Industrial cleaning crews strip paint, scale and product from tanks, walls and vessels with water at 1,500 bar. Held by hand, the gun tires the operator and can maim him. Our service firm needs a tracked positioner that carries the lance in his place while he steers from a safe distance.

Height, side position and aim must change from the operator's place while water flows. Heading and reach ahead may be set by hand with the water off. The machine works outdoors in spray and grit. Site crews rinse it, and our own small workshop repairs it with ordinary tools and stock bearings.

It must accept the pump's hose (9/16 inch coned and threaded) and a compressor hose with claw coupling. The pump dumps its water when a 6 mm pilot air line is emptied. Releasing the control or losing contact with it must do this.

| Need | Target or limit |
|---|---|
| Volume | 40 a year |
| Cost, parts and labour | up to €18,000 each |
| Gateway on site | 1.1 m wide, 2.2 m high |
| Mass, for the van's hoist | up to 250 kg |
| Lance reaction | 450 N, standing firm in every position on wet concrete (friction 0.5) |
| Nozzle height, lance level | 0.7 m of travel, up to at least 1.45 m |
| Nozzle ahead of the tracks | at least 1.2 m |
| Nozzle to either side of the centreline | at least 0.9 m, at 0.6 m height or lower |
| Aim | 15° up, 60° down, 60° to either side |
| Driving | 0.25 m/s, turning on the spot |
| Compressor | 7 bar, 3,000 l/min |
| Work without a mains lead | 4 h |
| Air failure | lance and machine stay where they are |
| Operator's distance | at least 10 m |

**Design reasoning**

## What 450 N does to a 200 kg machine

The reaction pushes back along the lance, wherever it points. With the lance level at its top height of 1.64 m it tips the machine backward with 450 × 1.64 = 740 N m. I budget 207 kg, or 2,030 N. Centred over tracks with 907 mm between wheel centres, that resists with 2,030 × 0.454 = 920 N m. A 700 mm wheelbase would give 710 N m and tip. The margin shrinks when the boom or mast moves the weight, so stability has to be checked for each pose.

## Which motions reach the work

A hinged arm is the obvious choice. To reach 1.2 m ahead of the tracks it needs about 450 × 1.35 = 610 N m at the shoulder and half that at the elbow, so two large drives. A carriage on an upright mast needs only about 430 N to lift: 28 kg of carriage and boom, plus 450 × sin 20° from the jet. On a pinion of 48 mm pitch radius that is 21 N m. The mast wins.

For the sides, a cross slide reaching 0.9 m each way would be 1.8 m long and would not pass a 1.1 m gateway. Instead the whole mast rolls 90° to either side about a fore-and-aft axis 505 mm above the floor. The boom then lies up to 1,062 mm from the centreline.

## The roll drive sets the pedestal

The worst case is the mast laid flat, the lift run out and the lance aimed upward. The jet gives 450 × sin 70° × 1.06 = 450 N m. Carriage and boom give 28 × 9.81 × 1.14 = 313 N m, and rails and top tie about 57. The sum is 820 N m. The drive gives 850 rated and stalls at 1,290; the gearbox bears 900 running and 1,400 stalled. Two worm stages, 20:1 and 60:1, hold the mast without air. A regulator at 5.5 bar keeps the stall below the gearbox's limit, so the mast can run onto its stops without limit switches.

Below sits a hand-set slew of 30° each way on two 30207 taper bearings. The sideways 820 N m and about 740 N m forward (423 × 1.44 from the jet, the rest from weight) combine to 1,100 N m. On the post's 35 mm seat (section modulus 4,200 mm³) that is 260 MPa, so the king post is toughened 42CrMo4, which yields at about 650. The seat's shoulder is drawn sharp; it needs a radius, and fatigue there has to be worked out. The index pin sits 76 mm from the axis. The jet can turn the slew with 450 × 1.83 = 820 N m, or 10.8 kN on a pin rated 100 kN in double shear, so about 50 in its single shear.

## One rail section for mast and boom

All three rails are the same 6061 box extrusion, 50.8 mm square with 3.2 mm walls, a rib on each corner, 1,524 mm long. The mast needs that length: 772 mm travel, 352 mm of carriage, 338 mm at the foot to keep the carriage off the roll drive, and 62 mm at the top. With lift and boom run out, the jet bends each mast rail by up to 450 × 1.6 / 2 = 360 N m at its clamps, which is 40 MPa on the box alone. The boom takes more, 423 × 1.19 = 500 N m at its front roller, or about 72 MPa on the slotted box. The alloy yields at 240; fatigue at the slots is still to be calculated.

Stainless V rollers run on the ribs: six on the mast and eight on the boom. A fifteenth, behind the lift drive, touches no rail. Eccentric bushes and axles take out the play. The pinion engages slots milled in the rail, which saves a separate rack. At the 1,080 N stall, a tooth 10 mm wide presses on the 3.2 mm wall with 34 MPa.

The boom slides 800 mm by hand, and a plunger drops into the same kind of slot. Powering boom and slew would add two drives and their valves. The brief allows hand setting and the cost aim decides it.

## A wrist that must hold when the air is gone

Wrist roll of 90° each way, followed by a tilt from 20° up to 70° down, covers every aim asked for while the mast is upright. The jet's line lies in the plane of the wrist axis, so only lance and hose turn the wrist, with an estimated 11 N m. A bronze cone pressed by nine disc springs holds 800 × 0.15 × 0.0231 / sin 8° = 20 N m when new, and air releases it. Once wear lets the cone 1 mm deeper, the springs still press with about 760 N, which at a friction of 0.1 leaves 760 × 0.1 × 0.0231 / sin 8° = 12.6 N m. Five such springs on a 42 mm cone would drop to about 710 N and 11 N m, with nothing to spare.

The jet passes 29.5 mm above the tilt pivot and turns it with 13 N m. Where mast and wrist together turn the lance upside down, its weight adds up to about 10. A spring-applied rod lock of 1,000 N holds 24 N m at the worst end of travel.

## Tracks that steer by skidding

Turning on dry concrete with friction near 1 takes 2,030 × 0.907 / 4 = 460 N m. Over the 750 mm gauge and the 105 mm track radius that is 64 N m a side. Each 1 kW vane motor with a 100:1 worm gives about 110 at full speed and 150 when slower. At 165°/s the machine drives at 0.30 m/s. The worms are the parking brake.

The drive slides 40 mm forward along the beam, which frees 80 mm of track for fitting, and 12 mm back for wear. At 930 mm overall the machine has 85 mm on each side in the gateway, room for steering from a distance.

## Air for force, a battery for commands

Electric drives would need a large battery and sealed motors. The compressor is on site already, and vane motors can stall without harm. Two track motors take 2 × 1,300 = 2,600 l/min.

A 12 V 7 Ah battery feeds radio and valves. With eleven coils on at 0.1 A each, plus electronics, that is 7 / 1.2 = 5.8 h at the nominal capacity, and about 5 h at the lower capacity that a lead battery gives at this current. Two valves in series hold the pilot line; either one dumps the water. Stop button, released lever or lost radio cut all coils.

The water hose enters by a swivel on the roll axis and runs through a guide on the boom. The air for mast and boom runs in two bundles with plug connectors, long enough for the worst pose.

## Making forty a year

Castings would need patterns for each shape. Frame, pedestal and mast foot are mostly laser-cut S235 plate and sawn tube, welded, with critical bores finished afterwards. Shafts, wheels and rollers are turned. Carriage plates are laser-cut aluminium; the wrist's bracket and arm are milled. Motors, gearboxes, bearings, actuators, nozzle, swivel and valve island are bought, and one motor type serves both tracks and the roll.

## Building and servicing

Weld, bore and coat first. Then fit idlers, drives, road wheels and tracks; pedestal and roll drive; mast. The carriage goes on from above before the top tie closes the rails. Boom and wrist follow, then the control box, and a dry test before water. To remove a track drive, take off track, outer slide plate, sprocket and the two sleeves that join the slide plates; motor, gearbox and inner plate then come away together.

## Check against the brief

- **Volume:** met; the extruded rail needs a die, which 120 rails a year share.
- **Cost:** not costed; parts and hours must be priced against the €18,000 before release. Hand-set slew and boom, one rail section, one motor type and no position sensors serve it.
- **Gateway:** met, 930 mm wide and 2,000 mm high with the mast upright.
- **Mass:** 207 kg estimated; to be weighed.
- **Standing firm at 450 N:** missed. The structure is sized for it in every pose, the stance is not. By estimate, 450 N is safe only with the mast upright and unslewed, the boom right back and the boom's axis no higher than 1,075 mm. At worst the factor against tipping is 1.06 and the tracks skid. Jets of 220 N suit every pose. Nothing enforces this; a motion sensor dumps the water at 1.5° of tip. The machine needs fold-out outriggers, with switches that keep the water dumped until all are down; their reach has to be worked out for tipping and skidding, within the 43 kg left for mass. None of the changes named in this list is in the model below yet; all must be in before any machine is delivered. To be tested.
- **Height:** met, 772 mm of travel up to 1.64 m.
- **Reach ahead:** met, 1.38 m with the boom out.
- **Sides:** met, 1.14 m at 505 mm height.
- **Aim:** met with the mast upright, 20° up, 70° down and 70° sideways. With the mast laid flat, the lance turns only 20° outward, or 50° with the slew set by hand; whether work at the side needs the full 60° is a question for the buyer. With mast and wrist both rolled over, the aim is missed, as a 450 N jet stalls the tilt toward the end of its travel: that takes 13 + 10 = 23 N m, and the cylinder pulls with 740 × 0.024 = 18. It needs a larger cylinder in a wider arm, with a stronger rod lock, as the present 24 N m is too close to 23; their room beside bracket, actuator and hose has to be worked out. To be tested.
- **Driving:** met by calculation, 0.30 m/s; turning on the spot takes 64 of the 110 N m.
- **Compressor:** met while driving, 2,600 l/min. Rolling the mast at the same time asks for more, and everything slows.
- **Four hours:** about 5 h calculated; to be tested.
- **Air failure:** worms hold tracks and roll, and a spring brake the lift; to be tested under the jet's vibration. The tilt lock's 24 N m holds the jet's 13, but is too close to the 23 with mast and wrist rolled over, so it needs the stronger lock named under aim. The wrist holds by calculation, though narrowly at worst: 12.6 N m against an estimated 11 with the brake worn and its friction down to 0.1; to be tested.
- **Loss of contact dumps the water:** provided for; to be tested.
- **10 m distance:** radio range to be tested.
- **Hoses:** met, the swivel takes 9/16 inch coned and threaded, the air inlet is a claw coupling and the pilot port takes 6 mm tube.
- **Control with water on:** lift, roll, wrist and tilt are powered; at 450 N the stance limits them until the outriggers are in.
- **Spray, grit and repair:** bearings are sealed and of stock sizes, and the box has gaskets; a rinsing test and a strip-down with ordinary tools are open.

Other trade-offs: the operator aims by eye, and the lift loses force near full speed. Still open: at its closest the hose guide passes about 6 mm above the control box's lid screws. Play and bending there have to be added up, and the guide made narrower if they use up the gap.

design.py (build123d, millimetres) builds the pieces and their assembly, and ends with product, the parts list, where each made piece names the folder of its shop programs. Its other words: bodies: what moves as one, the first standing still; joins: how the copies of a body hold; joints: a tree, each at 0 in the pose drawn; stops: copies that meet at the end of a range; loops: pins that close a linkage; couples: gears, screws, belts and cables; rolls: how it runs on the floor; cables: drawn only; order: each copy with the way it comes from, and how far; show: about six seconds of the product at work; along: threaded on before the wire is fixed; carries: the load of its use; yearly: how many are made in a year; spec: the ratings, loads, sizes and flows of such a product; drives: what moves each axis; tools: tool points with their payload. Part 1 of 5:

FILE: design.py
"""Tracked hydroblasting lance positioner: air-driven crawler with rolling mast, lift, boom, wrist and rotary nozzle."""
import math
from contextlib import contextmanager
from functools import cache

from build123d import *


# x forward, y to the left, z up; the origin lies on the floor under the mast.
X, Y, Z = Vector(1, 0, 0), Vector(0, 1, 0), Vector(0, 0, 1)
SIDES = {"right": -1, "left": 1}
BOTH = (-1, 1)

# Tracks
TRACK_Y, TRACK_W = 375, 180
LUG_R, BAND_R, BAND_INNER_R, CHANNEL_R, CHANNEL_W = 134, 118, 100, 104, 30
CORD_R, SPROCKET_TEETH, STRAIGHT_PITCHES = 105, 16, 22
HORN_H, HORN_Y, HORN_ROOT, HORN_TIP = 20, 32.25, (44, 32.5), (26, 27)  # two rows of guide horns, astride idler and sprocket and between the road wheels
TRACK_PITCH = 2 * math.pi * CORD_R / SPROCKET_TEETH
WHEELBASE = STRAIGHT_PITCHES * TRACK_PITCH
AXLE_Z, IDLER_X = LUG_R, 20
SPROCKET_X = IDLER_X - WHEELBASE
WHEEL_R, SPROCKET_T, TOOTH_R, TOOTH_ROOT, TOOTH_TIP = CHANNEL_R - 0.1, 20, 111.5, 18, 9
SPOKES, SPOKE_W, SPROCKET_HUB_R, SPROCKET_RIM_R = 6, 12, 29, 92

# Frame
BEAM, BEAM_WALL, BEAM_FRONT, BEAM_REAR = 80, 3, -88, -768
BEAM_IN, BEAM_OUT = TRACK_Y - BEAM / 2, TRACK_Y + BEAM / 2
CROSS, CROSS_WALL, CROSS_Z, FRONT_CROSS_X, REAR_CROSS_X = 60, 3, 136, -100, -535
DECK_T, DECK_W, DECK_FRONT = 6, 360, -102
DECK_Z = CROSS_Z + CROSS / 2
DECK_TOP = DECK_Z + DECK_T
DECK_WINDOW = (-500, -292, 284)
EYE_Y, EYE_PAD, EYE_PAD_T = 258, 40, 12
POST, POST_WALL, POST_Y = 40, 2, 50
BEARER_X, BEARER_Y, BEARER_Z = -281, (DECK_W - POST) / 2, DECK_Z - POST / 2  # tubes under the deck
ARM_SLEEVE, SLEEVE_PLAY = (14, 9), 0.25  # welded in where a bolt clamps across a tube
BEAM_BOSS, BEAM_BOSS_XS, BEAM_BOSS_Z = (32, 9), (-138, -566), 124  # for earthing leads
AIR_PLATE_T, AIR_PLATE_Z, AIR_SCREWS = 6, 222, [(-15, 245), (15, 245)]  # y, z

# Road wheels; offsets count from the middle of the track
ROAD_X, ROAD_STEP, ROAD_D, ROAD_W, ROAD_IN = -403, 217, 96, 22, 50
ROAD_XS = [ROAD_X + k * ROAD_STEP for k in (-1, 0, 1)]
ROAD_Z = AXLE_Z - BAND_INNER_R + ROAD_D / 2 - 0.4  # the wheels sink into the rubber
ROAD_BEARING, ROAD_SHOULDER = (17, 40, 12), 2.5  # 6203
ROAD_GROOVE = (42.5, 1.85)  # for a DIN 472 circlip
BOGIE_T, BOGIE_R, BOGIE_IN, BOGIE_TAB, BOGIE_TOP, BOGIE_BOSS, BOGIE_STRAP = 5, 5, 76, 100, 23, 16, 12
BOGIE_OUT, AXLE_THREAD, AXLE_WASHER = BOGIE_IN + BOGIE_T, 19, (13, 30, 6)

# Idlers
IDLER_T, IDLER_WEB, IDLER_PLATE_T, IDLER_PLATE_R, IDLER_PLATE_REAR = 25, 8, 12, 62, -152
IDLER_HOUSING_D, IDLER_HOUSING_L, IDLER_SPIGOT, IDLER_PCD = 105, 58, (80, 10), 93
IDLER_BEARING = (35, 72, 17)  # 6207
IDLER_PLATE_Y = BEAM_IN - IDLER_PLATE_T
IDLER_FACE_Y = IDLER_PLATE_Y - IDLER_HOUSING_L
IDLER_SPAN = IDLER_HOUSING_L + IDLER_SPIGOT[1]
END_WASHER_D, END_WASHER_T = 44, 8
RING_SPACER = (42, 36)  # between the inner rings of two bearings, so that the end screw clamps past the balls and rollers

# Track drives
SLIDE_T, SLIDE_H, SLIDE_NOSE, SLIDE_BOLTS_X, SLIDE_WINDOW = 8, 60, 18, (-728, -688), (56, 24, 86)
SLIDE_L = SLIDE_BOLTS_X[1] + SLIDE_NOSE - SPROCKET_X
SLIDE_FORWARD, SLIDE_BACK = 40, 12  # forward it frees 80 of the loop, and lifting the horns over the idler takes 65; back it takes up wear
BEAM_NOTCH = (32, 26)  # in the beam's top and bottom, for the teeth of the sprocket pushed forward
BEAM_SLEEVE, BEAM_SPIGOT, SLIDE_NIP, SLIDE_PLAY = 20, 14, 0.2, 0.4  # two square sleeves tie the slide plates into one yoke and run in a slot of the beam
JACK_Y, JACK_Z, JACK_BLOCK_X, JACK_STOP_X, JACK_T = 448, 143, -761, -625, 20
TRACK_REDUCER_Y, TRACK_REDUCER_HALF, TRACK_CENTRES, TRACK_REACH, TRACK_BOLTS = 198, 55, 67, 135, 84
REDUCER_SPACER_L = BEAM_IN - SLIDE_T - TRACK_REDUCER_Y - TRACK_REDUCER_HALF
SPROCKET_BEARING, BUSH_D, BUSH_LIP, BUSH_FLANGE = (30, 62, 20), 70, 2.5, 3  # self-aligning 2206
SPROCKET_BORE, SLEEVE_D = SPROCKET_BEARING[0], 38
SLEEVE_L = BEAM_OUT + SLIDE_T + 1 - SPROCKET_BEARING[2] - TRACK_Y - SPROCKET_T / 2
C_FLANGE, C_PILOT, C_PCD, C_SHAFT, C_FLANGE_T = 165, 114.3, 149.2, 15.9, 12  # NEMA 56C face
C_BOLT, C_BOLT_PITCH, C_BOLT_L = 9.525, 25.4 / 16, 28.6  # 3/8-16 UNC x 1 1/8
MOTOR_PORTS = [(s * 35, 78, -74) for s in BOTH]

# Pedestal and slew
SLEW_X, SLEW_STEP, INDEX_R, INDEX_LIFT, SLEW_STOP_R = -213, 30, 76, 32, 62
SHOE_T, FOOT_T, PEDESTAL, PEDESTAL_WALL, SEAT_T, CHEEK_T, CAP_Z = 10, 8, 100, 5, 12, 6, 292
CHEEK_NOTCH, CHEEK_NOTCH_ZS = (4, 24), (38, 94)
FOOT_Z, SEAT_TOP = DECK_TOP + SHOE_T + 1, 368
FOOT_TOP, SEAT_Z = FOOT_Z + FOOT_T, SEAT_TOP - SEAT_T
KING_FLANGE, KING_NECK, KING_PCD, BARREL_D, BARREL_TOP_D = (90, 10), 50, 70, 86, 84
BARREL_WAIST = (74, 48, 128)  # diameter, from, to: between the bearing seats
TAPER_BEARING, CONE_RECESS, LOWER_CONE_Z, UPPER_CUP_Z = (35, 72, 18.25), 1.25, 195, 320  # 30207
SLEW_SEAL, SHOE_PIN, SHOE_PINS = (KING_NECK, TAPER_BEARING[1], 8), (10, 24), [(-SLEW_STOP_R, 0), (0, -60), (0, 60)]  # the first pin is the stop

# Roll drive; its own sizes count from the middle of the large worm wheel
ROLL_X, ROLL_Z, ROLL_HALF, ROLL_W, ROLL_TOP, ROLL_BOSS = -203, 505, 62, 196, 83, 12
ROLL_CENTRES, FIRST_CENTRES, FIRST_Y, FIRST_REACH = 83, 33, -200, 99
ROLL_FEET = [(a * 45, b * 66) for a in BOTH for b in BOTH]
HANDLE_T, HANDLE_SCREWS = 6, [(-48, s * 68) for s in BOTH]
SWIVEL_PCD, SWIVEL_L = 76, 253
ROLL_SHAFT, HUB_D, HUB_REAR = 38, 63, -85
HUB_BORE = ROLL_SHAFT + 0.03
ROLL_RANGE, ROLL_DOG = 90, (62, 24, 18, 34)  # reach, width and faces of the stop dog inside the reducer

# Box rail and mast
RAIL_L, RAIL_BOX, RAIL_WALL, RIB, RIB_R = 1524, 50.8, 3.2, 28.25, 3.5
RAIL_Y, RAIL_Z = 94, 430
MODULE, PINION_TEETH, PINION_W, PINION_HUB, PINION_BORE = 4, 24, 10, (28, 14), 14
SLOT_PITCH, SLOT_W, SLOT_L, SLOT_COUNT = math.pi * MODULE, 6.8, 18, 107
WEB_X, WEB_T, MAST_PLATE_T, MAST_PLATE_W, MAST_FOOT_H = 10, 12, 10, 136, 164
MAST_PLATE_Y = RAIL_Y - RIB - RIB_R
CLAMP, CLAMP_TOE, CLAMP_BOLT_X, CLAMP_BOLTS, CLAMP_ZS = (40, 54, 16), 26, 46, 28, (27, 137)
CLAMP_BEVEL = RAIL_Y + RIB_R * math.sqrt(2) - CLAMP_TOE - MAST_PLATE_Y
CLAMP_RELIEF = 1.5  # under the clamp, from its bevel to its heel
TOP_SPACER_Z, TOP_SPACER_H, TOP_SPACER_T, LUG_T, LUG_SCREWS = 1892, 54, 12, 8, (12, 42)
TOP_POCKET = (108, 38, 33)  # in the spacer's back

# Carriage
BOOM_Z, BOOM_REAR = 1075, -1130
BOOM_FRONT = BOOM_REAR + RAIL_L
PLATE_Y, PLATE_T, PLATE_FRONT, PLATE_REAR, PLATE_BOTTOM, PLATE_TOP = 38, 10, 85, -229, 1006, 1400
PLATE_HEEL = ((PLATE_REAR, 1092), (-128, PLATE_BOTTOM))  # the slanted edge at the rear
PLATE_WINDOW, PLATE_WINDOW_AT = (46, 200), (-13, 1245)  # behind the rail
ROLLER_D, ROLLER_W, ROLLER_GAP, ROLLER_BEARING, ECCENTRIC = 52, 18, 24, (15, 32, 13), 0.5  # double-row 3002
ROLLER_CLIP_GROOVE = (33.7, 1.3)  # for a DIN 472 circlip
ROLLER_REACH = RIB + ROLLER_GAP
ROLLER_TOP_Z, ROLLER_LOW_Z, MID_SPACER_Z, REAR_X = 1375, 1075, 1206, -70
ROLLER_STAND = RAIL_Y - RIB - PLATE_Y - PLATE_T  # from a plate's face to the middle of its roller
WING_X, WING_T, WING_BOTTOM, WING_SCREWS_Z = -RIB - ROLLER_STAND, 12, 1048, (1075, 1210, 1345)
GUSSET, GUSSET_ZS, GUSSET_PLATE_SCREWS, GUSSET_WING_SCREWS = (40, 60, 16), WING_SCREWS_Z[::2], (12, 30), (28, 50)  # behind the wings
BOOM_ROLLERS = [(x, BOOM_Z + s * ROLLER_REACH) for s, xs in ((1, (58, -200)), (-1, (-12, -100))) for x in xs]
BOOM_AXLE_BOLTS, BUSH_FLATS = [(x + ECCENTRIC, z) for x, z in BOOM_ROLLERS], 19
SPACER_L, SPACER_H, SPACER_PIN = 60, 30, -20
SPACERS = [(ROLLER_REACH, ROLLER_TOP_Z), (ROLLER_REACH, MID_SPACER_Z), (REAR_X, ROLLER_TOP_Z)]
POST_YS = (151, 125)
STUD_END, AXLE_STUD_END = 45, 15  # how far the studs of rollers and boom axles stand out of their plates
LIFT_DOWN, LIFT_STOP, LIFT_STOP_SCREWS = 280, (25, 64, 30), (12, 52)  # behind the rails; lower down, carriage and boom would roll into the roll drive
LIFT_STOP_Z = WING_BOTTOM - LIFT_DOWN - LIFT_STOP[1]

# Lift drive
PINION_X, PINION_Z = -25 - MODULE * PINION_TEETH / 2, 1215
FIRST_SLOT = PINION_Z - RAIL_Z - 57 * SLOT_PITCH
MAST_SLOTS, BOOM_SLOTS = range(31, 101), range(SLOT_COUNT)
LIFT_Y, LIFT_HALF, LIFT_CENTRES, LIFT_SCREWS = -129, 28, 40, 42
HOUSING_REAR, HOUSING_Z, HOUSING_H, HOUSING_WALL, HOUSING_OUT, HOUSING_W = -152, 1138, 172, 12, 170, 106
HOUSING_L = WING_X - WING_T - HOUSING_REAR
WINDOW_Y, WINDOW_W, FRAME_T, COVER_T = 122, 80, 8, 4
FRAME_SCREWS = [(y, HOUSING_Z + HOUSING_H / 2 + s * (HOUSING_H - HOUSING_WALL) / 2) for y in (135, 160) for s in BOTH]  # beside the rail, where a key reaches them
COVER_SCREWS = [(14, HOUSING_WALL / 2), (HOUSING_WALL / 2, HOUSING_H / 2 - 8), (14, HOUSING_H - HOUSING_WALL / 2)]
TAB_L, TAB_W, TAB_Z, TAB_T, TAB_HOLE, TAB_SCREWS = 54, 30, 12, 16, -32, 16
LIFT_PORTS = [(s * 10, 22, -160) for s in BOTH]

# Air bundles; a clamp is (bore, height of its middle, height over all, distance between its screws)
MAST_BUNDLE, BOOM_BUNDLE, INNER_BUNDLE, LIFT_BUNDLE, WATER_HOSE, BUNDLE_CLAMP_T = 23, 20, 16, 17, 14, 14
LIFT_TUBE = 8
HANDLE_CLAMP, HANDLE_CLAMP_AT = (MAST_BUNDLE, 15, 30, 32), (-130, 0)
LIFT_CLAMP, LIFT_CLAMP_AT, LIFT_CLAMP_TAIL = (LIFT_BUNDLE, 24, 35, 26), (-122, -118), 28

# Multi-tube connectors; each is (thread of the coupling ring, ports), and a port is (x, y, tube)
MAST_CONNECTOR = (32, [*[(-4.5, s * 6.5, 10) for s in BOTH], *[(7.5, s * 5, LIFT_TUBE) for s in BOTH]])
BOOM_CONNECTOR = (24, [*[(a * 4.5, b * 4.5, 6) for a in BOTH for b in BOTH], *[(0, s * 9, 4) for s in BOTH]])
SPIGOT_L, SOCKET_D, SOCKET_OUT, SOCKET_IN, SOCKET_FLANGE = 14, 44, 22, 14, 4
BOOM_SOCKET, BOOM_SOCKET_L, BOOM_SOCKET_HEAD = 30, 26, 4  # M30x1.5, in the end of the boom

# Boom
LOCK_X, LOCK_Z, LOCK_BLOCK, LOCK_SCREWS = BOOM_REAR + FIRST_SLOT + 75 * SLOT_PITCH, 1108, (30, 20), 16
GUIDE_L, GUIDE_H, GUIDE_BEHIND, GUIDE_SIDES, GUIDE_EYE, GUIDE_EYE_D = 50, 56, 22, (-60, 17), (-35, 35), 30  # with the mast laid down it passes 6 over the screws of the box's lid
GUIDE_FOOT, GUIDE_TOE, GUIDE_SCREWS, BOOM_PLUG_L, BOOM_PLUG_BORE = (34, 12, 68), (42, 8, 36), (40, 56), 66, 22.5  # width or reach, height or drop, and front end
PLUG, CROSS_BOLT, TUBE_EXIT, TUBE_GROMMET = RAIL_BOX - 2 * RAIL_WALL - 0.4, 23, 1350, (25, 19, 31)  # a grommet is (hole, bore, flange)
BOOM_STOPS_AT, BOOM_STOP, RIVET_NUT_HOLE, RIVET_NUT_HEAD = (295, 1415), (20, 9, 21), 11, 1.5  # on the left side; the rear one keeps the jet from tipping the crawler

# Wrist; the arm's sizes run along and above its own line from the pivot
ADAPTER_L, ADAPTER_DISC, ADAPTER_PCD, ACTUATOR, ACTUATOR_L, ACTUATOR_FLANGE = 26, 12, 70, 92, 68, 17
ACTUATOR_SEAT, ACTUATOR_PILOT, ADAPTER_WEB, ADAPTER_PLUG_L = (48, 4), 3, 5.5, 45  # for the actuator's pilot, and under the sunk screw heads
ACTUATOR_NOTCHES, VANE_CHAMBER = (7, 13), (84, 16, 62)  # under and over it
ACTUATOR_X, ACTUATOR_TOP = BOOM_FRONT + ADAPTER_L, 14
WRIST_BEARING, WRIST_SQUARE = (60, 84, 9), (16, 42)  # crossed rollers between case and flange
WRIST_X = ACTUATOR_X + ACTUATOR_L + ACTUATOR_FLANGE
ACTUATOR_PORTS = [(-15, -ACTUATOR / 2, 22), (15, -ACTUATOR / 2, 50)]
BRACKET_W, BRACKET_SLOT, PIVOT, CRANK, BRACKET_FORK = 36, 18, (87, 47), (73, 15), 54
PIVOT_R, CRANK_PIN, CRANK_R, BRACKET_WINDOW, PIVOT_WASHER = 19, (8, 35), 10, (65, 32, 20), (21, 2)
CRANK_BUSH = (10, 16)
CAP_L, CAP_H, CAP_GAP, CAP_SEAT, CAP_COUNTERBORE = 57, 20, 0.5, 10, 12
CAP_SCREWS = [(x, s * 13) for x in (14, 38) for s in BOTH]
DROOP, TILT_DOWN, TILT_UP = 8, 70, 20  # the cylinder's stroke ends the tilt while the water hose, bent to R 200, still clears the actuator
ARM_W, ARM_CHANNEL, ARM_EYE, TOOL_V, TOOL_D, TOOL_SEAT = 50, 36.6, (237, -24), 29.5, 30, 122
ARM_FLOOR, ARM_FORK, ARM_EYE_SLOT, ARM_CHANNEL_END, ARM_CORNER = -1.5, 44, 16.4, ARM_EYE[0] - 13, 6.5
ARM_POCKET, ARM_POCKET_REAR, ARM_RELIEF = 43, 68, (78, 118)  # for the cylinder's barrel, and in the left wall for its lock
TOOL_CLAMP_U, TOOL_CLAMP_T, TOOL_SCREWS, NOZZLE_TIP = 219, 28, 40, 335  # the shoulder of the nozzle's housing bears on the arm's front face and takes the thrust
CYLINDER_BORE, CYLINDER_D, CYLINDER_ROD, CYLINDER_STROKE, PISTON_T = 40, 42, 16, 50, 14
REAR_CAP, CHAMBER, BARREL_END, ROD_LOCK_END = 20, 35, 120, 158  # from the rear eye
CARTRIDGE_D, CARTRIDGE_OUT, CARTRIDGE_AT = 32, 78, (BARREL_END + ROD_LOCK_END) / 2  # the lock's spring and piston stand out to the left
PORT_WAY = (-Y).rotate(Axis.Z, -35)  # down and to the left
CYLINDER_PORTS = [PORT_WAY * (CYLINDER_D / 2 + 4) + Z * z for z in (28, 110)]
LOCK_PORT = (-CARTRIDGE_OUT, 0, CARTRIDGE_AT)

# Wrist brake, inside the adapter; its sizes count forward from the boom's end. Nine disc springs press its cone home with 800 N, which holds
# 20 N m at a friction of 0.15, and 12.6 when worn and at 0.1, against 11 from lance and hose; air at 7 bar lifts it with 1110 N
BRAKE_BORE, BRAKE_FLOOR, BRAKE_CONE, BRAKE_ANGLE, BRAKE_WEAR, BRAKE_LIFT, BRAKE_PLAY = 45, 3, 12, 8, 1, 0.6, 0.1
BRAKE_MOUTH, BRAKE_SHOULDER = ADAPTER_L - ACTUATOR_SEAT[1], ADAPTER_L - ACTUATOR_PILOT
BRAKE_SPRING, BRAKE_SPRINGS, BRAKE_SPRING_H = (28, 14.2, 0.8), 9, 1.05  # DIN 2093 C 28, 1.8 high when free; an odd number, so that the last bears on the shaft's shoulder
BRAKE_SPRING_Z = BRAKE_SHOULDER - BRAKE_SPRINGS * BRAKE_SPRING_H
BRAKE_SHAFT, BRAKE_FLATS, BRAKE_SLOT_Z = 14, 10, 6
BRAKE_RING, BRAKE_GROOVE = (40, 2.5), (40.9, 3.4, 6)  # O-ring; root, width and rear wall of its groove
BRAKE_PORT, BRAKE_VENT = (10, 0, -ADAPTER_PLUG_L), 5

# Control box
BOX_X, BOX_Z, BOX_L, BOX_W, BOX_H, BOX_T, BOX_R = -730, 270, 390, 276, 163, 2, 2
BOX_BOLTS = [(x, s * POST_Y) for x in (-66, 125) for s in BOTH]  # from below, through arms and floor into the valve island
RIM_T, RIM_W, LID_T, LID_EDGE = 12, 18, 3, 7.5
GASKET_LINE, GASKET, GASKET_GROOVE = 15, (5, 3), (6, 2)  # from the outside; width and height; the lid squeezes it by a third
LID_SCREWS = [(a * (BOX_L / 2 - LID_EDGE) / 3, b * (BOX_W / 2 - LID_EDGE)) for a in (-3, -1, 1, 3) for b in (-1, 0, 1) if b or abs(a) == 3]
SOCKETS, SOCKET_SCREWS, INLET, SILENCER = [(-60, 56), (36, 56)], 40, (-155, 32), (130, 38)
TAIL_X, INLET_PLATE, INLET_HOLE = BOX_X + INLET[0], (56, 8), 27  # a tube across the arms' ends carries the air inlet and the eye that both supply hoses are slung to
CHARGE_SOCKET, FUSE, STOP_BUTTON, MAIN_SWITCH, AERIAL, DUMP_PORT = (-160, 112), (-96, 112), (-22, 112), (22, 112), (-40, 128), (-94, 122)
FRONT_GROMMET, FRONT_GROMMET_AT = (21, 16, 27), (-120, 40)
VENT, VENT_AT = (46, 38, 54), (-70, 100)
G14, G12, G34 = 13.16, 20.96, 26.44  # pipe threads, ISO 228
BONDED_SEAL = (21.54, 28.58, 2.49)  # for G1/2
BATTERY, BATTERY_X, BATTERY_Y, STRAP_W, STRAP_FOOT = (65, 151, 94), -127, 12, 30, 24
BATTERY_PAD, STRAP_TOP = (STRAP_W, 110, 6), BATTERY[2] + 4  # the strap squeezes the pad by a third
STRAP_HOLE = BATTERY[1] / 2 + 19
STRAP_SCREWS = [(BATTERY_X, BATTERY_Y + s * STRAP_HOLE) for s in BOTH]
LARGE_VALVE, MIDDLE_VALVE, SMALL_VALVE = (27, 170, 45), (19, 135, 40), (16, 110, 36)  # pitch, length and height: for 2000, 700 and 300 l/min
VALVE_SIZES = {"roll": LARGE_VALVE, "lift": MIDDLE_VALVE, **dict.fromkeys(("dump a", "dump b", "wrist", "brakes", "tilt"), SMALL_VALVE), "right": LARGE_VALVE, "left": LARGE_VALVE, "vent": (50, 110, 50)}
ISLAND_REAR, ISLAND_END_PLATE, MANIFOLD_W, MANIFOLD_H, REGULATOR_H = -88, 8, 128, 56, 35
VALVES = {name: ISLAND_REAR + ISLAND_END_PLATE + sum(size[0] for size in list(VALVE_SIZES.values())[:k]) + pitch / 2 for k, (name, (pitch, _, _)) in enumerate(VALVE_SIZES.items())}
ISLAND_L = ISLAND_END_PLATE + sum(size[0] for size in VALVE_SIZES.values())
ISLAND_X, ISLAND_GASKET, PORT_ROWS = ISLAND_REAR + ISLAND_L / 2, (ISLAND_L - 10, MANIFOLD_W - 10), (18, 42)
FLOOR_WINDOW, FLOOR_WINDOW_X, SUPPLY_X = (96, 50, 8), 93, 120  # the supply and the tracks' tubes reach the manifold through it
SPEED_ROWS = {"roll": 0, "lift": 1, "right": 1, "left": 0}
SPEED_CONTROLS, SPEED_CONTROL_IN = {name: (VALVES[name], (26, 54)[row]) for name, row in SPEED_ROWS.items()}, 20  # in the left wall
RECEIVER, RECEIVER_SIZE, RECEIVER_HOLES = (30, 78), (88, 52, 24), [(s * 52, 0) for s in BOTH]  # on the rear wall
SENSOR, SENSOR_SIZE, SENSOR_HOLES = (172, 0), (36, 30, 24), [(0, s * 21) for s in BOTH]
BOARD, BOARD_CORNER, BOARD_AT, BOARD_LIFT, STANDOFF_D = (120, 70, 1.6), 3, (124, 111), 10, 4.2  # on the left wall
BOARD_PLUGS = {"battery": (-54, 11), "stop": (-54, -9), "water": (-38, -29), "receiver": (-17, -29), "valves": (27, -27), "dump": (52, 4), "pilot": (53, 13), "sensor": (50, 22)}
BOARD_HOLES = [(a * (BOARD[0] / 2 - 5), b * (BOARD[1] / 2 - 5)) for a in (-1, 0, 1) for b in BOTH]
AIR_UNIT_X, AIR_BOWLS_Y, AIR_UNIT_Z, AIR_HEAD = -465, (-72, 4), 255, 66
AIR_PLATE_X = REAR_CROSS_X + POST / 2

PITCH = {3: 0.5, 4: 0.7, 5: 0.8, 6: 1, 8: 1.25, 10: 1.5, 12: 1.75, 16: 2}
PIPE_PITCH = {G14: 1.337, G12: 1.814, G34: 1.814}
CLEAR = {3: 3.4, 4: 4.5, 5: 5.5, 6: 6.6, 8: 9, 10: 11, 12: 13.5}
FLATS = {3: 5.5, 4: 7, 5: 8, 6: 10, 8: 13, 10: 16, 12: 18, 16: 24}
NUT_HEIGHT = {6: 5.2, 8: 6.8, 16: 14.8}
PRESS, LIGHT_PRESS, PIN_PRESS = 0.02, 0.01, 0.03  # interference of a bearing ring in its seat, of one on a roller's axle (k5), and of a dowel
KEY = {3: 2.5, 4: 3, 5: 4, 6: 5, 8: 6, 10: 8, 12: 10}
UP, DOWN = (Align.CENTER, Align.CENTER, Align.MIN), (Align.CENTER, Align.CENTER, Align.MAX)
CUT = Mode.SUBTRACT


# ---------------------------------------------------------------- features that many pieces share

def at(point, up=Z, along=None):
    """A place whose z points along up, and whose x along along."""
    up = Vector(up)
    return Plane(Vector(point), x_dir=along or (Y if abs(up.X) > 0.9 else X - up * up.X), z_dir=up).location


def on(points, up=Z):
    return Locations(*[at(p, up) for p in points])


def level(points, z):
    return [(x, y, z) for x, y in points]


def polar(r, angle):
    return r * math.cos(math.radians(angle)), r * math.sin(math.radians(angle))


def circle_of(pcd, count, start=45):
    return [polar(pcd / 2, start + 360 * k / count) for k in range(count)]


def square_of(side):
    return [(a * side / 2, b * side / 2) for a in BOTH for b in BOTH]


def outline(*corners, plane=Plane.XY):
    """A polygon; a third number rounds that corner."""
    points = [c[:2] for c in corners]
    if sum(a[0] * b[1] - b[0] * a[1] for a, b in zip(points, points[1:] + points[:1])) < 0:
        points.reverse()
    with BuildSketch(plane) as sketch:
        Polygon(*points, align=None)
        for x, y, radius in (c for c in corners if len(c) > 2):
            fillet(sketch.vertices().sort_by_distance((x, y, 0))[0], radius)
    return sketch.sketch


def mirrored(*corners):
    """The corners above the x axis, and their images below it."""
    return [*corners, *[(c[0], -c[1], *c[2:]) for c in reversed(corners)]]


def profile(*corners):
    """The half section of a round piece as (radius, z); a third number chamfers that corner."""
    points = []
    for before, corner, after in zip(corners[-1:] + corners[:-1], corners, corners[1:] + corners[:1]):
        here = Vector(*corner[:2])
        ends = [here + (Vector(*other[:2]) - here).normalized() * corner[2] for other in (before, after)] if len(corner) > 2 else [here]
        points += [(p.X, p.Y) for p in ends]
    return outline(*points, plane=Plane.XZ)


def block(x0, x1, y0, y1, z0, z1, mode=Mode.ADD):
    with Locations(((x0 + x1) / 2, (y0 + y1) / 2, (z0 + z1) / 2)):
        Box(abs(x1 - x0), abs(y1 - y0), abs(z1 - z0), mode=mode)


def hole(d, depth):
    Cylinder(d / 2, depth, align=DOWN, mode=CUT)


def drilled(d, depth):
    """A blind hole that ends in the drill's point."""
    hole(d, depth)
    with Locations((0, 0, -depth)):
        Cone(0, d / 2, d / 2 * math.tan(math.radians(20)), align=DOWN, mode=CUT)


def tapped(d, depth):
    """A blind thread over a core hole that is three pitches deeper."""
    hole(d, depth)
    drilled(round(d - PITCH[d] + 0.01, 1), depth + 3 * PITCH[d])


def countersunk(d, depth):
    """A clearance hole for an ISO 10642 head."""
    hole(CLEAR[d], depth)
    Cone(0, 1.12 * d, 1.12 * d, align=DOWN, mode=CUT)


def hexagon(flats, z=0):
    with BuildSketch(Plane.XY.offset(z)) as sketch:
        RegularPolygon(flats / 2, 6, major_radius=False)
    return sketch.sketch


def rounded(width, height, radius, plane=Plane.XY):
    with BuildSketch(plane) as sketch:
        RectangleRounded(width, height, radius)
    return sketch.sketch


def box_section(side, wall, plane):
    with BuildSketch(plane) as sketch:
        RectangleRounded(side, side, 2 * wall)
        RectangleRounded(side - 2 * wall, side - 2 * wall, wall, mode=CUT)
    return sketch.sketch


def keyway(width, reach, z0, z1):
    """A hub's keyway to DIN 6885, toward +x."""
    block(0, reach, -width / 2, width / 2, z0, z1, CUT)


def spacer_tube(outer, inner, length):
    with BuildPart() as tube:
        revolve(profile((inner / 2, 0), (outer / 2, 0, 0.3), (outer / 2, length, 0.3), (inner / 2, length)), Axis.Z)
    return tube.part


# ---------------------------------------------------------------- frame

def beam_notch():
    return rounded(2 * BEAM_NOTCH[0], BEAM_NOTCH[1], 4, Plane((BEAM_REAR, 0, 0)))


@cache
def make_track_beam():
    rear, front, corner = SLIDE_BOLTS_X[0] - SLIDE_BACK, SLIDE_BOLTS_X[1] + SLIDE_FORWARD, 3.5
    with BuildPart() as beam:
        extrude(box_section(BEAM, BEAM_WALL, Plane.YZ.offset(BEAM_REAR)), BEAM_FRONT - BEAM_REAR)
        with BuildSketch(Plane.XZ):
            with Locations(((rear + front) / 2, 0)):
                RectangleRounded(front - rear + BEAM_SLEEVE + 2 * corner, BEAM_SLEEVE + SLIDE_PLAY, corner)
            with Locations(*[(ROAD_X + s * ROAD_STEP / 2, -12) for s in BOTH]):  # drains
                SlotOverall(56, 6.5)
            with Locations(*[(x, 10) for x in ROAD_XS[1:]]):
                SlotOverall(40, 6.5)
        extrude(amount=BEAM, both=True, mode=CUT)
        extrude(beam_notch(), BEAM, both=True, mode=CUT)
    return beam.part


@cache
def make_beam_sleeve():
    """A little shorter than the beam is wide, so that the slide plates nip the beam before they seat on it."""
    half, end = (BEAM - SLIDE_NIP) / 2, BEAM / 2 + SLIDE_T - 0.5
    with BuildPart() as sleeve:
        Box(BEAM_SLEEVE, BEAM_SLEEVE, 2 * half)
        revolve(profile((0, -end), (BEAM_SPIGOT / 2 - 0.02, -end, 0.5), (BEAM_SPIGOT / 2 - 0.02, end, 0.5), (0, end)), Axis.Z)
        for s in BOTH:
            with on([(0, 0, s * end)], s * Z):
                tapped(10, 25)
    return sleeve.part


@cache
def make_beam_boss():
    d, height = BEAM_BOSS
    with BuildPart() as boss:
        revolve(profile((3, 0), (d / 2, 0), (d / 2, 3), (d / 2 - 6, height), (3, height)), Axis.Z)
    return boss.part


def cross_tube(half):
    with BuildPart() as tube:
        extrude(box_section(CROSS, CROSS_WALL, Plane.XZ), half, both=True)
        with on([(0, s * EYE_Y, CROSS / 2) for s in BOTH]):
            hole(CLEAR[12], CROSS_WALL)
        with on([(0, 0, -CROSS / 2)], -Z):
            hole(6, CROSS_WALL)  # vent and drain
    return tube.part


@cache
def make_front_cross_tube():
    return cross_tube(IDLER_PLATE_Y)


@cache
def make_rear_cross_tube():
    return cross_tube(BEAM_IN)


def bearer(length):
    with BuildPart() as tube:
        extrude(box_section(POST, POST_WALL, Plane.YZ), length / 2, both=True)
        with on([(0, 0, -POST / 2)], -Z):
            hole(6, POST_WALL)  # vent and drain
    return tube.part


@cache
def make_side_bearer():
    return bearer(FRONT_CROSS_X - REAR_CROSS_X - CROSS)


@cache
def make_middle_bearer():
    return bearer(2 * BEARER_Y - POST)


@cache
def make_deck():
    rear, front, width = DECK_WINDOW
    with BuildPart() as deck:
        extrude(outline(*mirrored((REAR_CROSS_X - CROSS / 2 + 6, DECK_W / 2, 8), (DECK_FRONT, DECK_W / 2, 8))), DECK_T)
        extrude(outline(*mirrored((rear, width / 2, 20), (front, width / 2, 20))), DECK_T, mode=CUT)
        with Locations((SLEW_X, 0, DECK_T)):
            hole(KING_NECK + 0.5, DECK_T)
            with Locations(*circle_of(KING_PCD, 6, 30)):
                hole(CLEAR[8], DECK_T)
            with Locations(*SHOE_PINS):
                hole(SHOE_PIN[0] + 0.1, DECK_T)
            with Locations((INDEX_R, 0)):
                hole(16, DECK_T)  # room for the balls of the index pin
    return deck.part


@cache
def make_eye_pad():
    with BuildPart() as pad:
        extrude(rounded(EYE_PAD, EYE_PAD, 6), EYE_PAD_T)
        with Locations((0, 0, EYE_PAD_T)):
            hole(10, EYE_PAD_T)
    return pad.part


@cache
def make_box_post():
    with BuildPart() as post:
        extrude(box_section(POST, POST_WALL, Plane.XY), BOX_Z - POST - DECK_TOP)
        with on([(-POST / 2, 0, 15)], -X):
            hole(6, POST_WALL)  # vent
    return post.part


@cache
def make_box_arm():
    with BuildPart() as arm:
        extrude(box_section(POST, POST_WALL, Plane.YZ.offset(TAIL_X + POST / 2)), AIR_PLATE_X - TAIL_X - POST / 2)
        with on([(BOX_X + x, 0, POST / 2) for x, y in BOX_BOLTS[::2]]):
            hole(ARM_SLEEVE[0] + SLEEVE_PLAY, POST)
    return arm.part


@cache
def make_tail_tube():
    with BuildPart() as tube:
        extrude(box_section(POST, POST_WALL, Plane.XZ.offset(-POST_Y - POST / 2)), POST_Y + (POST + BOX_W) / 2)
        with on([(-POST / 2, 0, 0)], -X):
            hole(CLEAR[12], POST_WALL)
    return tube.part


@cache
def make_inlet_plate():
    """It stands on the end of the tail tube, outside the box, and takes the pull on the air inlet."""
    (width, t), drop = INLET_PLATE, INLET[1] + POST
    with BuildPart() as plate:
        extrude(outline((-width / 2, 0), (-width / 2, -drop, 6), (width / 2, -drop, 6), (width / 2, 0)), t)
        Cylinder(width / 2, t, align=UP)
        with Locations((0, 0, t)):
            hole(INLET_HOLE, t)
    return plate.part


@cache
def make_arm_sleeve():
    return spacer_tube(*ARM_SLEEVE, POST)


@cache
def make_air_unit_plate():
    half = POST_Y + POST / 2 + 6
    with BuildPart() as plate:
        extrude(outline((-half, AIR_PLATE_Z, 5), (half, AIR_PLATE_Z, 5), (half, BOX_Z - 6, 5), (-half, BOX_Z - 6, 5)), AIR_PLATE_T)
        with on(level(AIR_SCREWS, AIR_PLATE_T)):
            hole(CLEAR[6], AIR_PLATE_T)
    return plate.part


@cache
def make_idler_plate():
    r = IDLER_PLATE_R
    with BuildPart() as plate:
        extrude(outline((0, r), (IDLER_PLATE_REAR, r, 6), (IDLER_PLATE_REAR, -45, 10), (IDLER_PLATE_REAR + 22, -r, 10), (0, -r)), IDLER_PLATE_T)
        Cylinder(r, IDLER_PLATE_T, align=UP)
        with Locations((0, 0, IDLER_PLATE_T)):
            hole(IDLER_SPIGOT[0] + 0.3, IDLER_PLATE_T)
            with Locations(*circle_of(IDLER_PCD, 4)):
                hole(CLEAR[6], IDLER_PLATE_T)
    return plate.part


@cache
def make_idler_rib():
    with BuildPart() as rib:
        extrude(rounded(120, 32, 4), 8)
    return rib.part


@cache
def make_bogie_rail():
    """A strap along x that carries the axles, with two tabs bent over to the beam; z points to the beam."""
    bend = BOGIE_TOP - BOGIE_T - BOGIE_R
    with BuildPart() as rail:
        with BuildSketch():
            Rectangle(2 * ROAD_STEP, 2 * BOGIE_STRAP)
            with GridLocations(ROAD_STEP, 0, 3, 1):
                Circle(BOGIE_BOSS)
                Circle(ROAD_BEARING[0] / 2 + 0.15, mode=CUT)
        extrude(amount=BOGIE_T)
        tab = outline((0, 0), (0, BOGIE_TOP, BOGIE_R + BOGIE_T), (BOGIE_OUT - BEAM / 2, BOGIE_TOP), (BOGIE_OUT - BEAM / 2, bend + BOGIE_R),
                      (BOGIE_T, bend + BOGIE_R, BOGIE_R), (BOGIE_T, 0), plane=Plane.ZY)
        for s in BOTH:
            extrude(tab.moved(Pos(s * ROAD_STEP / 2, 0, 0)), BOGIE_TAB / 2, both=True)
    return rail.part


@cache
def make_jack_stop():
    with BuildPart() as stop:
        extrude(outline((0, -11), (JACK_Y - BEAM_OUT + 15, -11, 2), (JACK_Y - BEAM_OUT + 15, 13, 2), (0, 19)), JACK_T)
    return stop.part


# ---------------------------------------------------------------- running gear

@cache
def make_road_wheel():
    _, outer, width = ROAD_BEARING
    seat, r = ROAD_SHOULDER + width, (outer - PRESS) / 2
    with BuildPart() as wheel:
        revolve(profile((r - 3, 0), (ROAD_D / 2, 0, 1.5), (ROAD_D / 2, ROAD_W, 1.5), (36, ROAD_W), (34, ROAD_W - 2), (r, ROAD_W - 2, 0.5),
                        (r, ROAD_SHOULDER), (r - 3, ROAD_SHOULDER)), Axis.Z)
        with Locations((0, 0, seat + ROAD_GROOVE[1])):
            hole(*ROAD_GROOVE)
    return wheel.part


@cache
def make_road_axle():
    r, half = ROAD_BEARING[0] / 2 - 0.005, BOGIE_OUT - 1
    end = [(r, half, 0.6), (6, half), (6, half + AXLE_THREAD, 1.2), (0, half + AXLE_THREAD)]
    with BuildPart() as axle:
        revolve(profile(*end, *[(c[0], -c[1], *c[2:]) for c in reversed(end)]), Axis.Z)
    return axle.part


@cache
def make_axle_tube():
    return spacer_tube(22, 18, 2 * (ROAD_IN + ROAD_SHOULDER))


@cache
def make_wheel_spacer():
    return spacer_tube(22, 18, BOGIE_IN - ROAD_IN - ROAD_SHOULDER - ROAD_BEARING[2])


@cache
def make_idler_housing():
    _, outer, width = IDLER_BEARING
    r, spigot = (outer - PRESS) / 2, IDLER_SPIGOT[0] / 2
    with BuildPart() as housing:
        revolve(profile((r, 0, 0.8), (IDLER_HOUSING_D / 2, 0, 1.5), (IDLER_HOUSING_D / 2, IDLER_HOUSING_L, 0.5), (spigot, IDLER_HOUSING_L), (spigot, IDLER_SPAN, 0.8),
                        (r, IDLER_SPAN, 0.8), (r, IDLER_SPAN - width), (r - 4, IDLER_SPAN - width), (r - 4, width), (r, width)), Axis.Z)
        with on(level(circle_of(IDLER_PCD, 4), IDLER_HOUSING_L)):
            tapped(6, 15)
    return housing.part


@cache
def make_idler_shaft():
    r, wheel = (IDLER_BEARING[0] + PRESS) / 2, TRACK_Y - IDLER_T / 2 - IDLER_FACE_Y
    end = wheel + IDLER_WEB - 0.5
    with BuildPart() as shaft:
        revolve(profile((0, 0.3), (r, 0.3, 1), (r, IDLER_SPAN), (r + 4.5, IDLER_SPAN, 0.5), (r + 4.5, wheel, 0.5), (15.02, wheel), (15.02, end, 1), (0, end)), Axis.Z)
        with Locations(at((0, 0, 0.3), -Z), at((0, 0, end))):
            tapped(10, 21)
    return shaft.part


@cache
def make_idler_wheel():
    with BuildPart() as wheel:
        revolve(profile((15, 0, 1), (WHEEL_R, 0, 2), (WHEEL_R, IDLER_T, 2), (92, IDLER_T), (84, IDLER_WEB), (15, IDLER_WEB, 0.5)), Axis.Z)
    return wheel.part


@cache
def make_idler_spacer():
    return spacer_tube(*RING_SPACER, IDLER_SPAN - 2 * IDLER_BEARING[2])


@cache
def make_end_washer():
    with BuildPart() as washer:
        revolve(profile((0, 0), (END_WASHER_D / 2, 0, 0.5), (END_WASHER_D / 2, END_WASHER_T, 1), (0, END_WASHER_T)), Axis.Z)
        with Locations((0, 0, END_WASHER_T)):
            countersunk(10, END_WASHER_T)
    return washer.part


@cache
def make_sprocket():
    tooth = outline(*mirrored((WHEEL_R - 2, TOOTH_ROOT / 2 + 1), (TOOTH_R, TOOTH_TIP / 2, 3)))
    with BuildSketch() as windows:
        Circle(SPROCKET_RIM_R)
        Circle(SPROCKET_HUB_R, mode=CUT)
        with PolarLocations(0, SPOKES):
            Rectangle(WHEEL_R, SPOKE_W, align=(Align.MIN, Align.CENTER), mode=CUT)
        fillet(windows.vertices(), 6)
    with BuildPart() as sprocket:
        with BuildSketch():
            Circle(WHEEL_R)
            with PolarLocations(0, SPROCKET_TEETH):
                add(tooth)
            add(windows.sketch, mode=CUT)
            Circle(SPROCKET_BORE / 2 + 0.015, mode=CUT)
        extrude(amount=SPROCKET_T)
        keyway(8, SPROCKET_BORE / 2 + 3.3, 0, SPROCKET_T)
    return sprocket.part


@cache
def make_sprocket_sleeve():
    return spacer_tube(SLEEVE_D, SPROCKET_BORE + 0.1, SLEEVE_L)


@cache
def make_sprocket_bush():
    """It holds the outer bearing; z = 0 is the inner face of the slide plate."""
    r, rim, top = (SPROCKET_BEARING[1] - PRESS) / 2, BUSH_D / 2 + 0.025, SLIDE_T + 1
    seat = top - SPROCKET_BEARING[2]
    with BuildPart() as bush:
        revolve(profile((r - 3, seat - BUSH_LIP), (rim, seat - BUSH_LIP, 0.5), (rim, -BUSH_FLANGE), (rim + 2, -BUSH_FLANGE), (rim + 2, 0), (rim, 0), (rim, top, 0.5), (r, top, 0.5), (r, seat), (r - 3, seat)), Axis.Z)
    return bush.part


def slide_plate(head, bore, bolts=()):
    sleeves = [(x - SPROCKET_X, 0) for x in SLIDE_BOLTS_X]
    with BuildPart() as plate:
        with BuildSketch():
            add(outline(*mirrored((0, SLIDE_H / 2), (SLIDE_L, SLIDE_H / 2, 6))))
            add(head)
            Circle(bore / 2, mode=CUT)
            with Locations((SLIDE_WINDOW[2], 0)):
                SlotOverall(*SLIDE_WINDOW[:2], mode=CUT)
        extrude(amount=SLIDE_T)
        for points, d in ((sleeves, BEAM_SPIGOT), (bolts, CLEAR[10])):
            for p in points:
                with Locations((*p, SLIDE_T)):
                    hole(d, SLIDE_T)
    return plate.part


@cache
def make_outer_slide_plate():
    with BuildSketch() as head:
        Circle(BUSH_D / 2 + 10)
    return slide_plate(head.sketch, BUSH_D)


@cache
def make_inner_slide_plate():
    return slide_plate(rounded(TRACK_BOLTS + 26, TRACK_BOLTS + 26, 13), BUSH_D, square_of(TRACK_BOLTS))


@cache
def make_jack_block():
    reach = JACK_Y - BEAM_OUT - SLIDE_T
    with BuildPart() as lug:
        extrude(outline(*mirrored((0, 17), (reach + 17, 17, 4))), JACK_T)
        with Locations((reach, 0, JACK_T)):
            hole(16, JACK_T)
    return lug.part


@cache
def make_reducer_spacer():
    return spacer_tube(22, 11, REDUCER_SPACER_L)


# ---------------------------------------------------------------- pedestal

@cache
def make_slew_shoe():
    with BuildPart() as shoe:
        extrude(outline(*mirrored((-76, 45, 6), (-25, 152, 10), (55, 152, 6), (110, 97, 6))), SHOE_T)
        with Locations((0, 0, SHOE_T)):
            hole(KING_NECK + 0.3, SHOE_T)
            with Locations(*circle_of(KING_PCD, 6, 30)):
                hole(8, SHOE_T)
            with Locations((INDEX_R, 0)):
                hole(10.1, SHOE_T)
            with Locations(*SHOE_PINS):
                hole(SHOE_PIN[0] - PIN_PRESS, SHOE_T)
    return shoe.part


@cache
def make_king_post():
    d, t = KING_FLANGE
    r, shoulder, top = (TAPER_BEARING[0] + PRESS) / 2, LOWER_CONE_Z - DECK_Z, UPPER_CUP_Z + TAPER_BEARING[2] - DECK_Z - 0.3
    with BuildPart() as post:
        revolve(profile((0, -t), (d / 2, -t, 1), (d / 2, 0, 0.5), (KING_NECK / 2, 0), (KING_NECK / 2, shoulder, 1.8), (r, shoulder), (r, top, 1), (0, top)), Axis.Z)
        with on(circle_of(KING_PCD, 6, 30)):
            hole(CLEAR[8], t)
        with Locations((0, 0, top)):
            tapped(10, 21)
    return post.part


KING_SPACER_Z = LOWER_CONE_Z + TAPER_BEARING[2] - CONE_RECESS


@cache
def make_king_spacer():
    """Faced to suit at assembly: it sets the play of the two taper bearings."""
    return spacer_tube(*RING_SPACER, UPPER_CUP_Z + CONE_RECESS - KING_SPACER_Z)


@cache
def make_slew_barrel():
    r, height, seat = (TAPER_BEARING[1] - PRESS) / 2, SEAT_TOP - FOOT_Z - 1, SEAT_Z - FOOT_Z
    low, high = LOWER_CONE_Z + TAPER_BEARING[2] - FOOT_Z, UPPER_CUP_Z - FOOT_Z
    with BuildPart() as barrel:
        revolve(profile((r, 0, 1), (BARREL_D / 2 + 0.025, 0, 0.5), (BARREL_D / 2 + 0.025, FOOT_T + 2), (BARREL_D / 2 - 0.2, FOOT_T + 4), (BARREL_D / 2 - 0.2, seat),
                        (BARREL_TOP_D / 2 + 0.025, seat), (BARREL_TOP_D / 2 + 0.025, height, 0.8), (r, height, 1), (r, high), (r - 4, high), (r - 4, low), (r, low)), Axis.Z)
        waist, start, end = BARREL_WAIST
        revolve(profile((waist / 2, start), (BARREL_D, start), (BARREL_D, end), (waist / 2, end)), Axis.Z, mode=CUT)
        with on([(BARREL_D / 2, 0, CAP_Z - FOOT_Z)], X):
            hole(6.6, 14)  # grease hole
    return barrel.part

@cache
def make_pedestal_foot():
    with BuildPart() as foot:
        extrude(outline(*mirrored((-76, 64, 8), (86, 64, 4), (104, 32, 4))), FOOT_T)
        with BuildSketch():
            Circle(BARREL_D / 2)
            with Locations(*[polar(INDEX_R, k * SLEW_STEP) for k in (-1, 0, 1)]):
                Circle(10.1 / 2)
            with BuildLine(mode=Mode.PRIVATE) as arc:
                CenterArc((0, 0), SLEW_STOP_R, 180 - SLEW_STEP, 2 * SLEW_STEP)
            SlotArc(arc.line.edges()[0], SHOE_PIN[0] + 0.6)  # way of the stop pin
        extrude(amount=FOOT_T, mode=CUT)
    return foot.part


@cache
def make_pedestal_tube():
    with BuildPart() as tube:
        extrude(box_section(PEDESTAL, PEDESTAL_WALL, Plane.XY), SEAT_Z - FOOT_TOP)
        with on([(PEDESTAL / 2, 0, CAP_Z - FOOT_TOP)], X):
            hole(22, PEDESTAL_WALL)
    return tube.part


@cache
def make_pedestal_cheek():
    half, height = PEDESTAL / 2 + 2, 142
    with BuildPart() as cheek:
        extrude(outline((-half, 0), (half, 0), (half, height - 16, 12), (20, height, 30), (-20, height, 30), (-half, height - 16, 12)), CHEEK_T)
        with Locations(*[(s * half, z, 0) for s in BOTH for z in CHEEK_NOTCH_ZS]):  # they mark the stitch welds
            Box(*CHEEK_NOTCH, CHEEK_T, align=UP, mode=CUT)
        with Locations((0, CAP_Z - FOOT_TOP, CHEEK_T)):
            hole(20, CHEEK_T)
    return cheek.part


@cache
def make_pedestal_cap():
    with BuildPart() as cap:
        revolve(profile((0, -9), (10.015, -9, 0.8), (10.015, 0), (24, 0), (24, 3, 0.8), (0, 3)), Axis.Z)
    return cap.part


@cache
def make_pedestal_seat():
    shift = ROLL_X - SLEW_X
    with BuildPart() as seat:
        extrude(outline(*mirrored((shift - 68, 84, 8), (shift + 62, 84, 8))), SEAT_T)
        with Locations((0, 0, SEAT_T)):
            hole(BARREL_TOP_D, SEAT_T)
            with Locations(*[(x + shift, y) for x, y in ROLL_FEET]):
                hole(CLEAR[12], SEAT_T)
    return seat.part


@cache
def make_handle_plate():
    with BuildPart() as plate:
        extrude(outline(*mirrored((-156, 22, 8), (-112, 32, 8), (-112, 92, 14), (-22, 92, 8))), HANDLE_T)
        with BuildSketch():
            with Locations((-84, 0)):
                SlotOverall(104, 26, rotation=90)
            with Locations(*HANDLE_SCREWS):
                Circle(CLEAR[8] / 2)
            with Locations(*[(HANDLE_CLAMP_AT[0] + s * HANDLE_CLAMP[3] / 2, 0) for s in BOTH]):
                Circle(5 / 2)
        extrude(amount=HANDLE_T, mode=CUT)
    return plate.part


def bundle_clamp(bore, middle, height, screws, tail=0):
    """A slit block; the screw on the slit side draws it shut on the bundle. y is up, z along the bundle."""
    half = screws / 2 + 6
    back = [(-half - tail, height, 1), (-half - tail, height - 7, 1), (-half, height - 7, 5.5)] if tail else [(-half, height, 1)]
    with BuildPart() as clamp:
        with BuildSketch():
            add(outline((-half, 0), (half, 0), (half, height, 1), *back))
            with Locations((0, middle)):
                Circle(bore / 2, mode=CUT)
                Rectangle(half, 4, align=(Align.MIN, Align.CENTER), mode=CUT)
        extrude(amount=BUNDLE_CLAMP_T / 2, both=True)
        with on([(s * screws / 2, height, 0) for s in BOTH], Y):
            hole(CLEAR[5], height)
    return clamp.part


@cache
def make_handle_clamp():
    return bundle_clamp(*HANDLE_CLAMP)


@cache
def make_lift_clamp():
    return bundle_clamp(*LIFT_CLAMP, LIFT_CLAMP_TAIL)


# ---------------------------------------------------------------- mast

def rail_section():
    """The extruded box with a rib on each corner."""
    with BuildSketch() as section:
        Rectangle(RAIL_BOX, RAIL_BOX)
        for angle in (45, 135):
            SlotCenterToCenter(2 * RIB * math.sqrt(2), 2 * RIB_R, rotation=angle)
        fillet([v for v in section.vertices() if abs(max(abs(v.X), abs(v.Y)) - RAIL_BOX / 2) < 0.01], 1)
        RectangleRounded(RAIL_BOX - 2 * RAIL_WALL, RAIL_BOX - 2 * RAIL_WALL, 2, mode=CUT)
    return section.sketch


def box_rail(slots):
    """The rail along z, with a row of drive slots in its -x wall."""
    with BuildPart() as rail:
        extrude(rail_section(), RAIL_L)
        with BuildSketch(Plane.YZ.offset(-RAIL_BOX / 2)):
            with Locations(*[(0, FIRST_SLOT + k * SLOT_PITCH) for k in slots]):
                SlotOverall(SLOT_L, SLOT_W)
        extrude(amount=RAIL_WALL, mode=CUT)
    return rail.part


@cache
def make_mast_rail():
    blank = box_rail(MAST_SLOTS)
    with BuildPart() as rail:
        add(blank)
        with on([(-RAIL_BOX / 2, 0, TOP_SPACER_Z - RAIL_Z + z) for z in LUG_SCREWS], -X):
            hole(CLEAR[6], RAIL_WALL)
        with on([(-RAIL_BOX / 2, 0, LIFT_STOP_Z - RAIL_Z + z) for z in LIFT_STOP_SCREWS], -X):
            hole(RIVET_NUT_HOLE, RAIL_WALL)
    return rail.part


@cache
def make_lift_stop():
    """y is up; a wing of the carriage comes down on it."""
    width, height, t = LIFT_STOP
    with BuildPart() as stop:
        Box(width, height, t, align=(Align.CENTER, Align.MIN, Align.MIN))
        with Locations(*[(0, y, t) for y in LIFT_STOP_SCREWS]):
            countersunk(8, t)
    return stop.part


@cache
def make_boom_rail():
    blank = box_rail(BOOM_SLOTS)
    with BuildPart() as rail:
        add(blank)
        with on([(-RAIL_BOX / 2, 0, z) for z in GUIDE_SCREWS], -X):
            hole(CLEAR[6], RAIL_WALL)
        with on([(RAIL_BOX / 2, 0, TUBE_EXIT)], X):
            hole(TUBE_GROMMET[0], RAIL_WALL)
        with on([(0, RAIL_BOX / 2, z) for z in BOOM_STOPS_AT], Y):
            hole(RIVET_NUT_HOLE, RAIL_WALL)
        with on([(0, RAIL_BOX / 2, RAIL_L - CROSS_BOLT)], Y):
            hole(8.2, RAIL_BOX)
    return rail.part


@cache
def make_mast_hub():
    length, r = WEB_X - HUB_REAR, HUB_BORE / 2
    with BuildPart() as hub:
        revolve(profile((r, 0, 1), (HUB_D / 2, 0, 1.5), (HUB_D / 2, length), (r, length, 0.5)), Axis.Z)
        keyway(10, ROLL_SHAFT / 2 + 3.3, 0, length)
    return hub.part


@cache
def make_mast_web():
    with BuildPart() as web:
        Box(2 * (MAST_PLATE_Y - MAST_PLATE_T), MAST_FOOT_H, WEB_T, align=(Align.CENTER, Align.MIN, Align.MIN))
        with Locations((0, ROLL_Z - RAIL_Z, WEB_T)):
            hole(END_WASHER_D + 1, WEB_T)
    return web.part


@cache
def make_mast_plate():
    with BuildPart() as plate:
        extrude(rounded(MAST_PLATE_W, MAST_FOOT_H, 3).moved(Pos(0, MAST_FOOT_H / 2)), MAST_PLATE_T)
        with on([(a * CLAMP_BOLT_X, z + b * CLAMP_BOLTS / 2, MAST_PLATE_T) for a in BOTH for b in BOTH for z in CLAMP_ZS]):
            hole(CLEAR[8], MAST_PLATE_T)
    return plate.part


@cache
def make_rail_clamp():
    """Its bevel pulls a rib of the rail onto the mast plate; only its heel rests on the plate."""
    width, length, height = CLAMP
    with BuildPart() as clamp:
        extrude(outline((0, CLAMP_BEVEL), (CLAMP_BEVEL - CLAMP_RELIEF, CLAMP_RELIEF), (width - 8, CLAMP_RELIEF), (width - 8, 0), (width, 0), (width, height), (0, height), plane=Plane.XZ), length / 2, both=True)
        with on([(CLAMP_BOLT_X - CLAMP_TOE, s * CLAMP_BOLTS / 2, height) for s in BOTH]):
            hole(8, height)
    return clamp.part


@cache
def make_top_spacer():
    """A tie bar behind the rails, with a tongue between their ribs."""
    with BuildPart() as spacer:
        Box(2 * (RAIL_Y + 18), TOP_SPACER_H, TOP_SPACER_T, align=(Align.CENTER, Align.MIN, Align.MAX))
        Box(2 * MAST_PLATE_Y - 0.4, TOP_SPACER_H, 29, align=(Align.CENTER, Align.MIN, Align.MIN))
        extrude(rounded(*TOP_POCKET[:2], 9, Plane((0, TOP_SPACER_H / 2, -TOP_SPACER_T))), TOP_POCKET[2], mode=CUT)
        with on([(s * RAIL_Y, z, 0) for s in BOTH for z in LUG_SCREWS]):
            hole(CLEAR[6], TOP_SPACER_T)
    return spacer.part


@cache
def make_top_lug():
    with BuildPart() as lug:
        extrude(outline((-16, 0, 3), (16, 0, 3), (18, 68, 10), (34, 90, 4), (34, 108, 4), (20, 108, 4), (17, 88, 10), (4, 61, 6), (-16, 58, 3)), LUG_T)
        with on([(0, z, LUG_T) for z in LUG_SCREWS]):
            hole(CLEAR[6], LUG_T)
    return lug.part


# ---------------------------------------------------------------- carriage

@cache
def make_carriage_plate():
    with BuildPart() as plate:
        extrude(outline((PLATE_FRONT, PLATE_TOP, 20), (-100, PLATE_TOP, 10), (-100, 1156, 30), (PLATE_REAR, 1156, 20), (*PLATE_HEEL[0], 8), (*PLATE_HEEL[1], 10),
                        (24, PLATE_BOTTOM, 6), (PLATE_FRONT, 1068, 12)), PLATE_T)
        extrude(rounded(*PLATE_WINDOW, 15).moved(Pos(*PLATE_WINDOW_AT)), PLATE_T, mode=CUT)
        with on(level([*BOOM_AXLE_BOLTS, SPACERS[0], SPACERS[2]], PLATE_T)):
            hole(10.2, PLATE_T)
        small = [(x + SPACER_PIN, z) for x, z in SPACERS] + [(WING_X - WING_T / 2, z) for z in WING_SCREWS_Z] + [(WING_X - WING_T - x, z) for x in GUSSET_PLATE_SCREWS for z in GUSSET_ZS]
        with on(level(small, PLATE_T)):
            hole(CLEAR[6], PLATE_T)
        with on([(LOCK_X + s * LOCK_SCREWS / 2, LOCK_Z + LOCK_BLOCK[1] / 2, PLATE_T) for s in BOTH]):
            hole(CLEAR[5], PLATE_T)
    return plate.part


def wing(*edge):
    """A plate behind a rail that carries two rollers; x runs outward from the carriage plate."""
    root = PLATE_Y + PLATE_T
    with BuildPart() as plate:
        extrude(outline((root, WING_BOTTOM), *edge, (root, PLATE_TOP)), WING_T)
        with on([(RAIL_Y + ROLLER_REACH, z, WING_T) for z in (ROLLER_LOW_Z, ROLLER_TOP_Z)]):
            hole(10.2, WING_T)
        with on([(root, z, WING_T / 2) for z in WING_SCREWS_Z], -X):
            tapped(6, 17)
        with on([(root + y, z, WING_T) for y in GUSSET_WING_SCREWS for z in GUSSET_ZS]):
            hole(CLEAR[6], WING_T)
    return plate.part
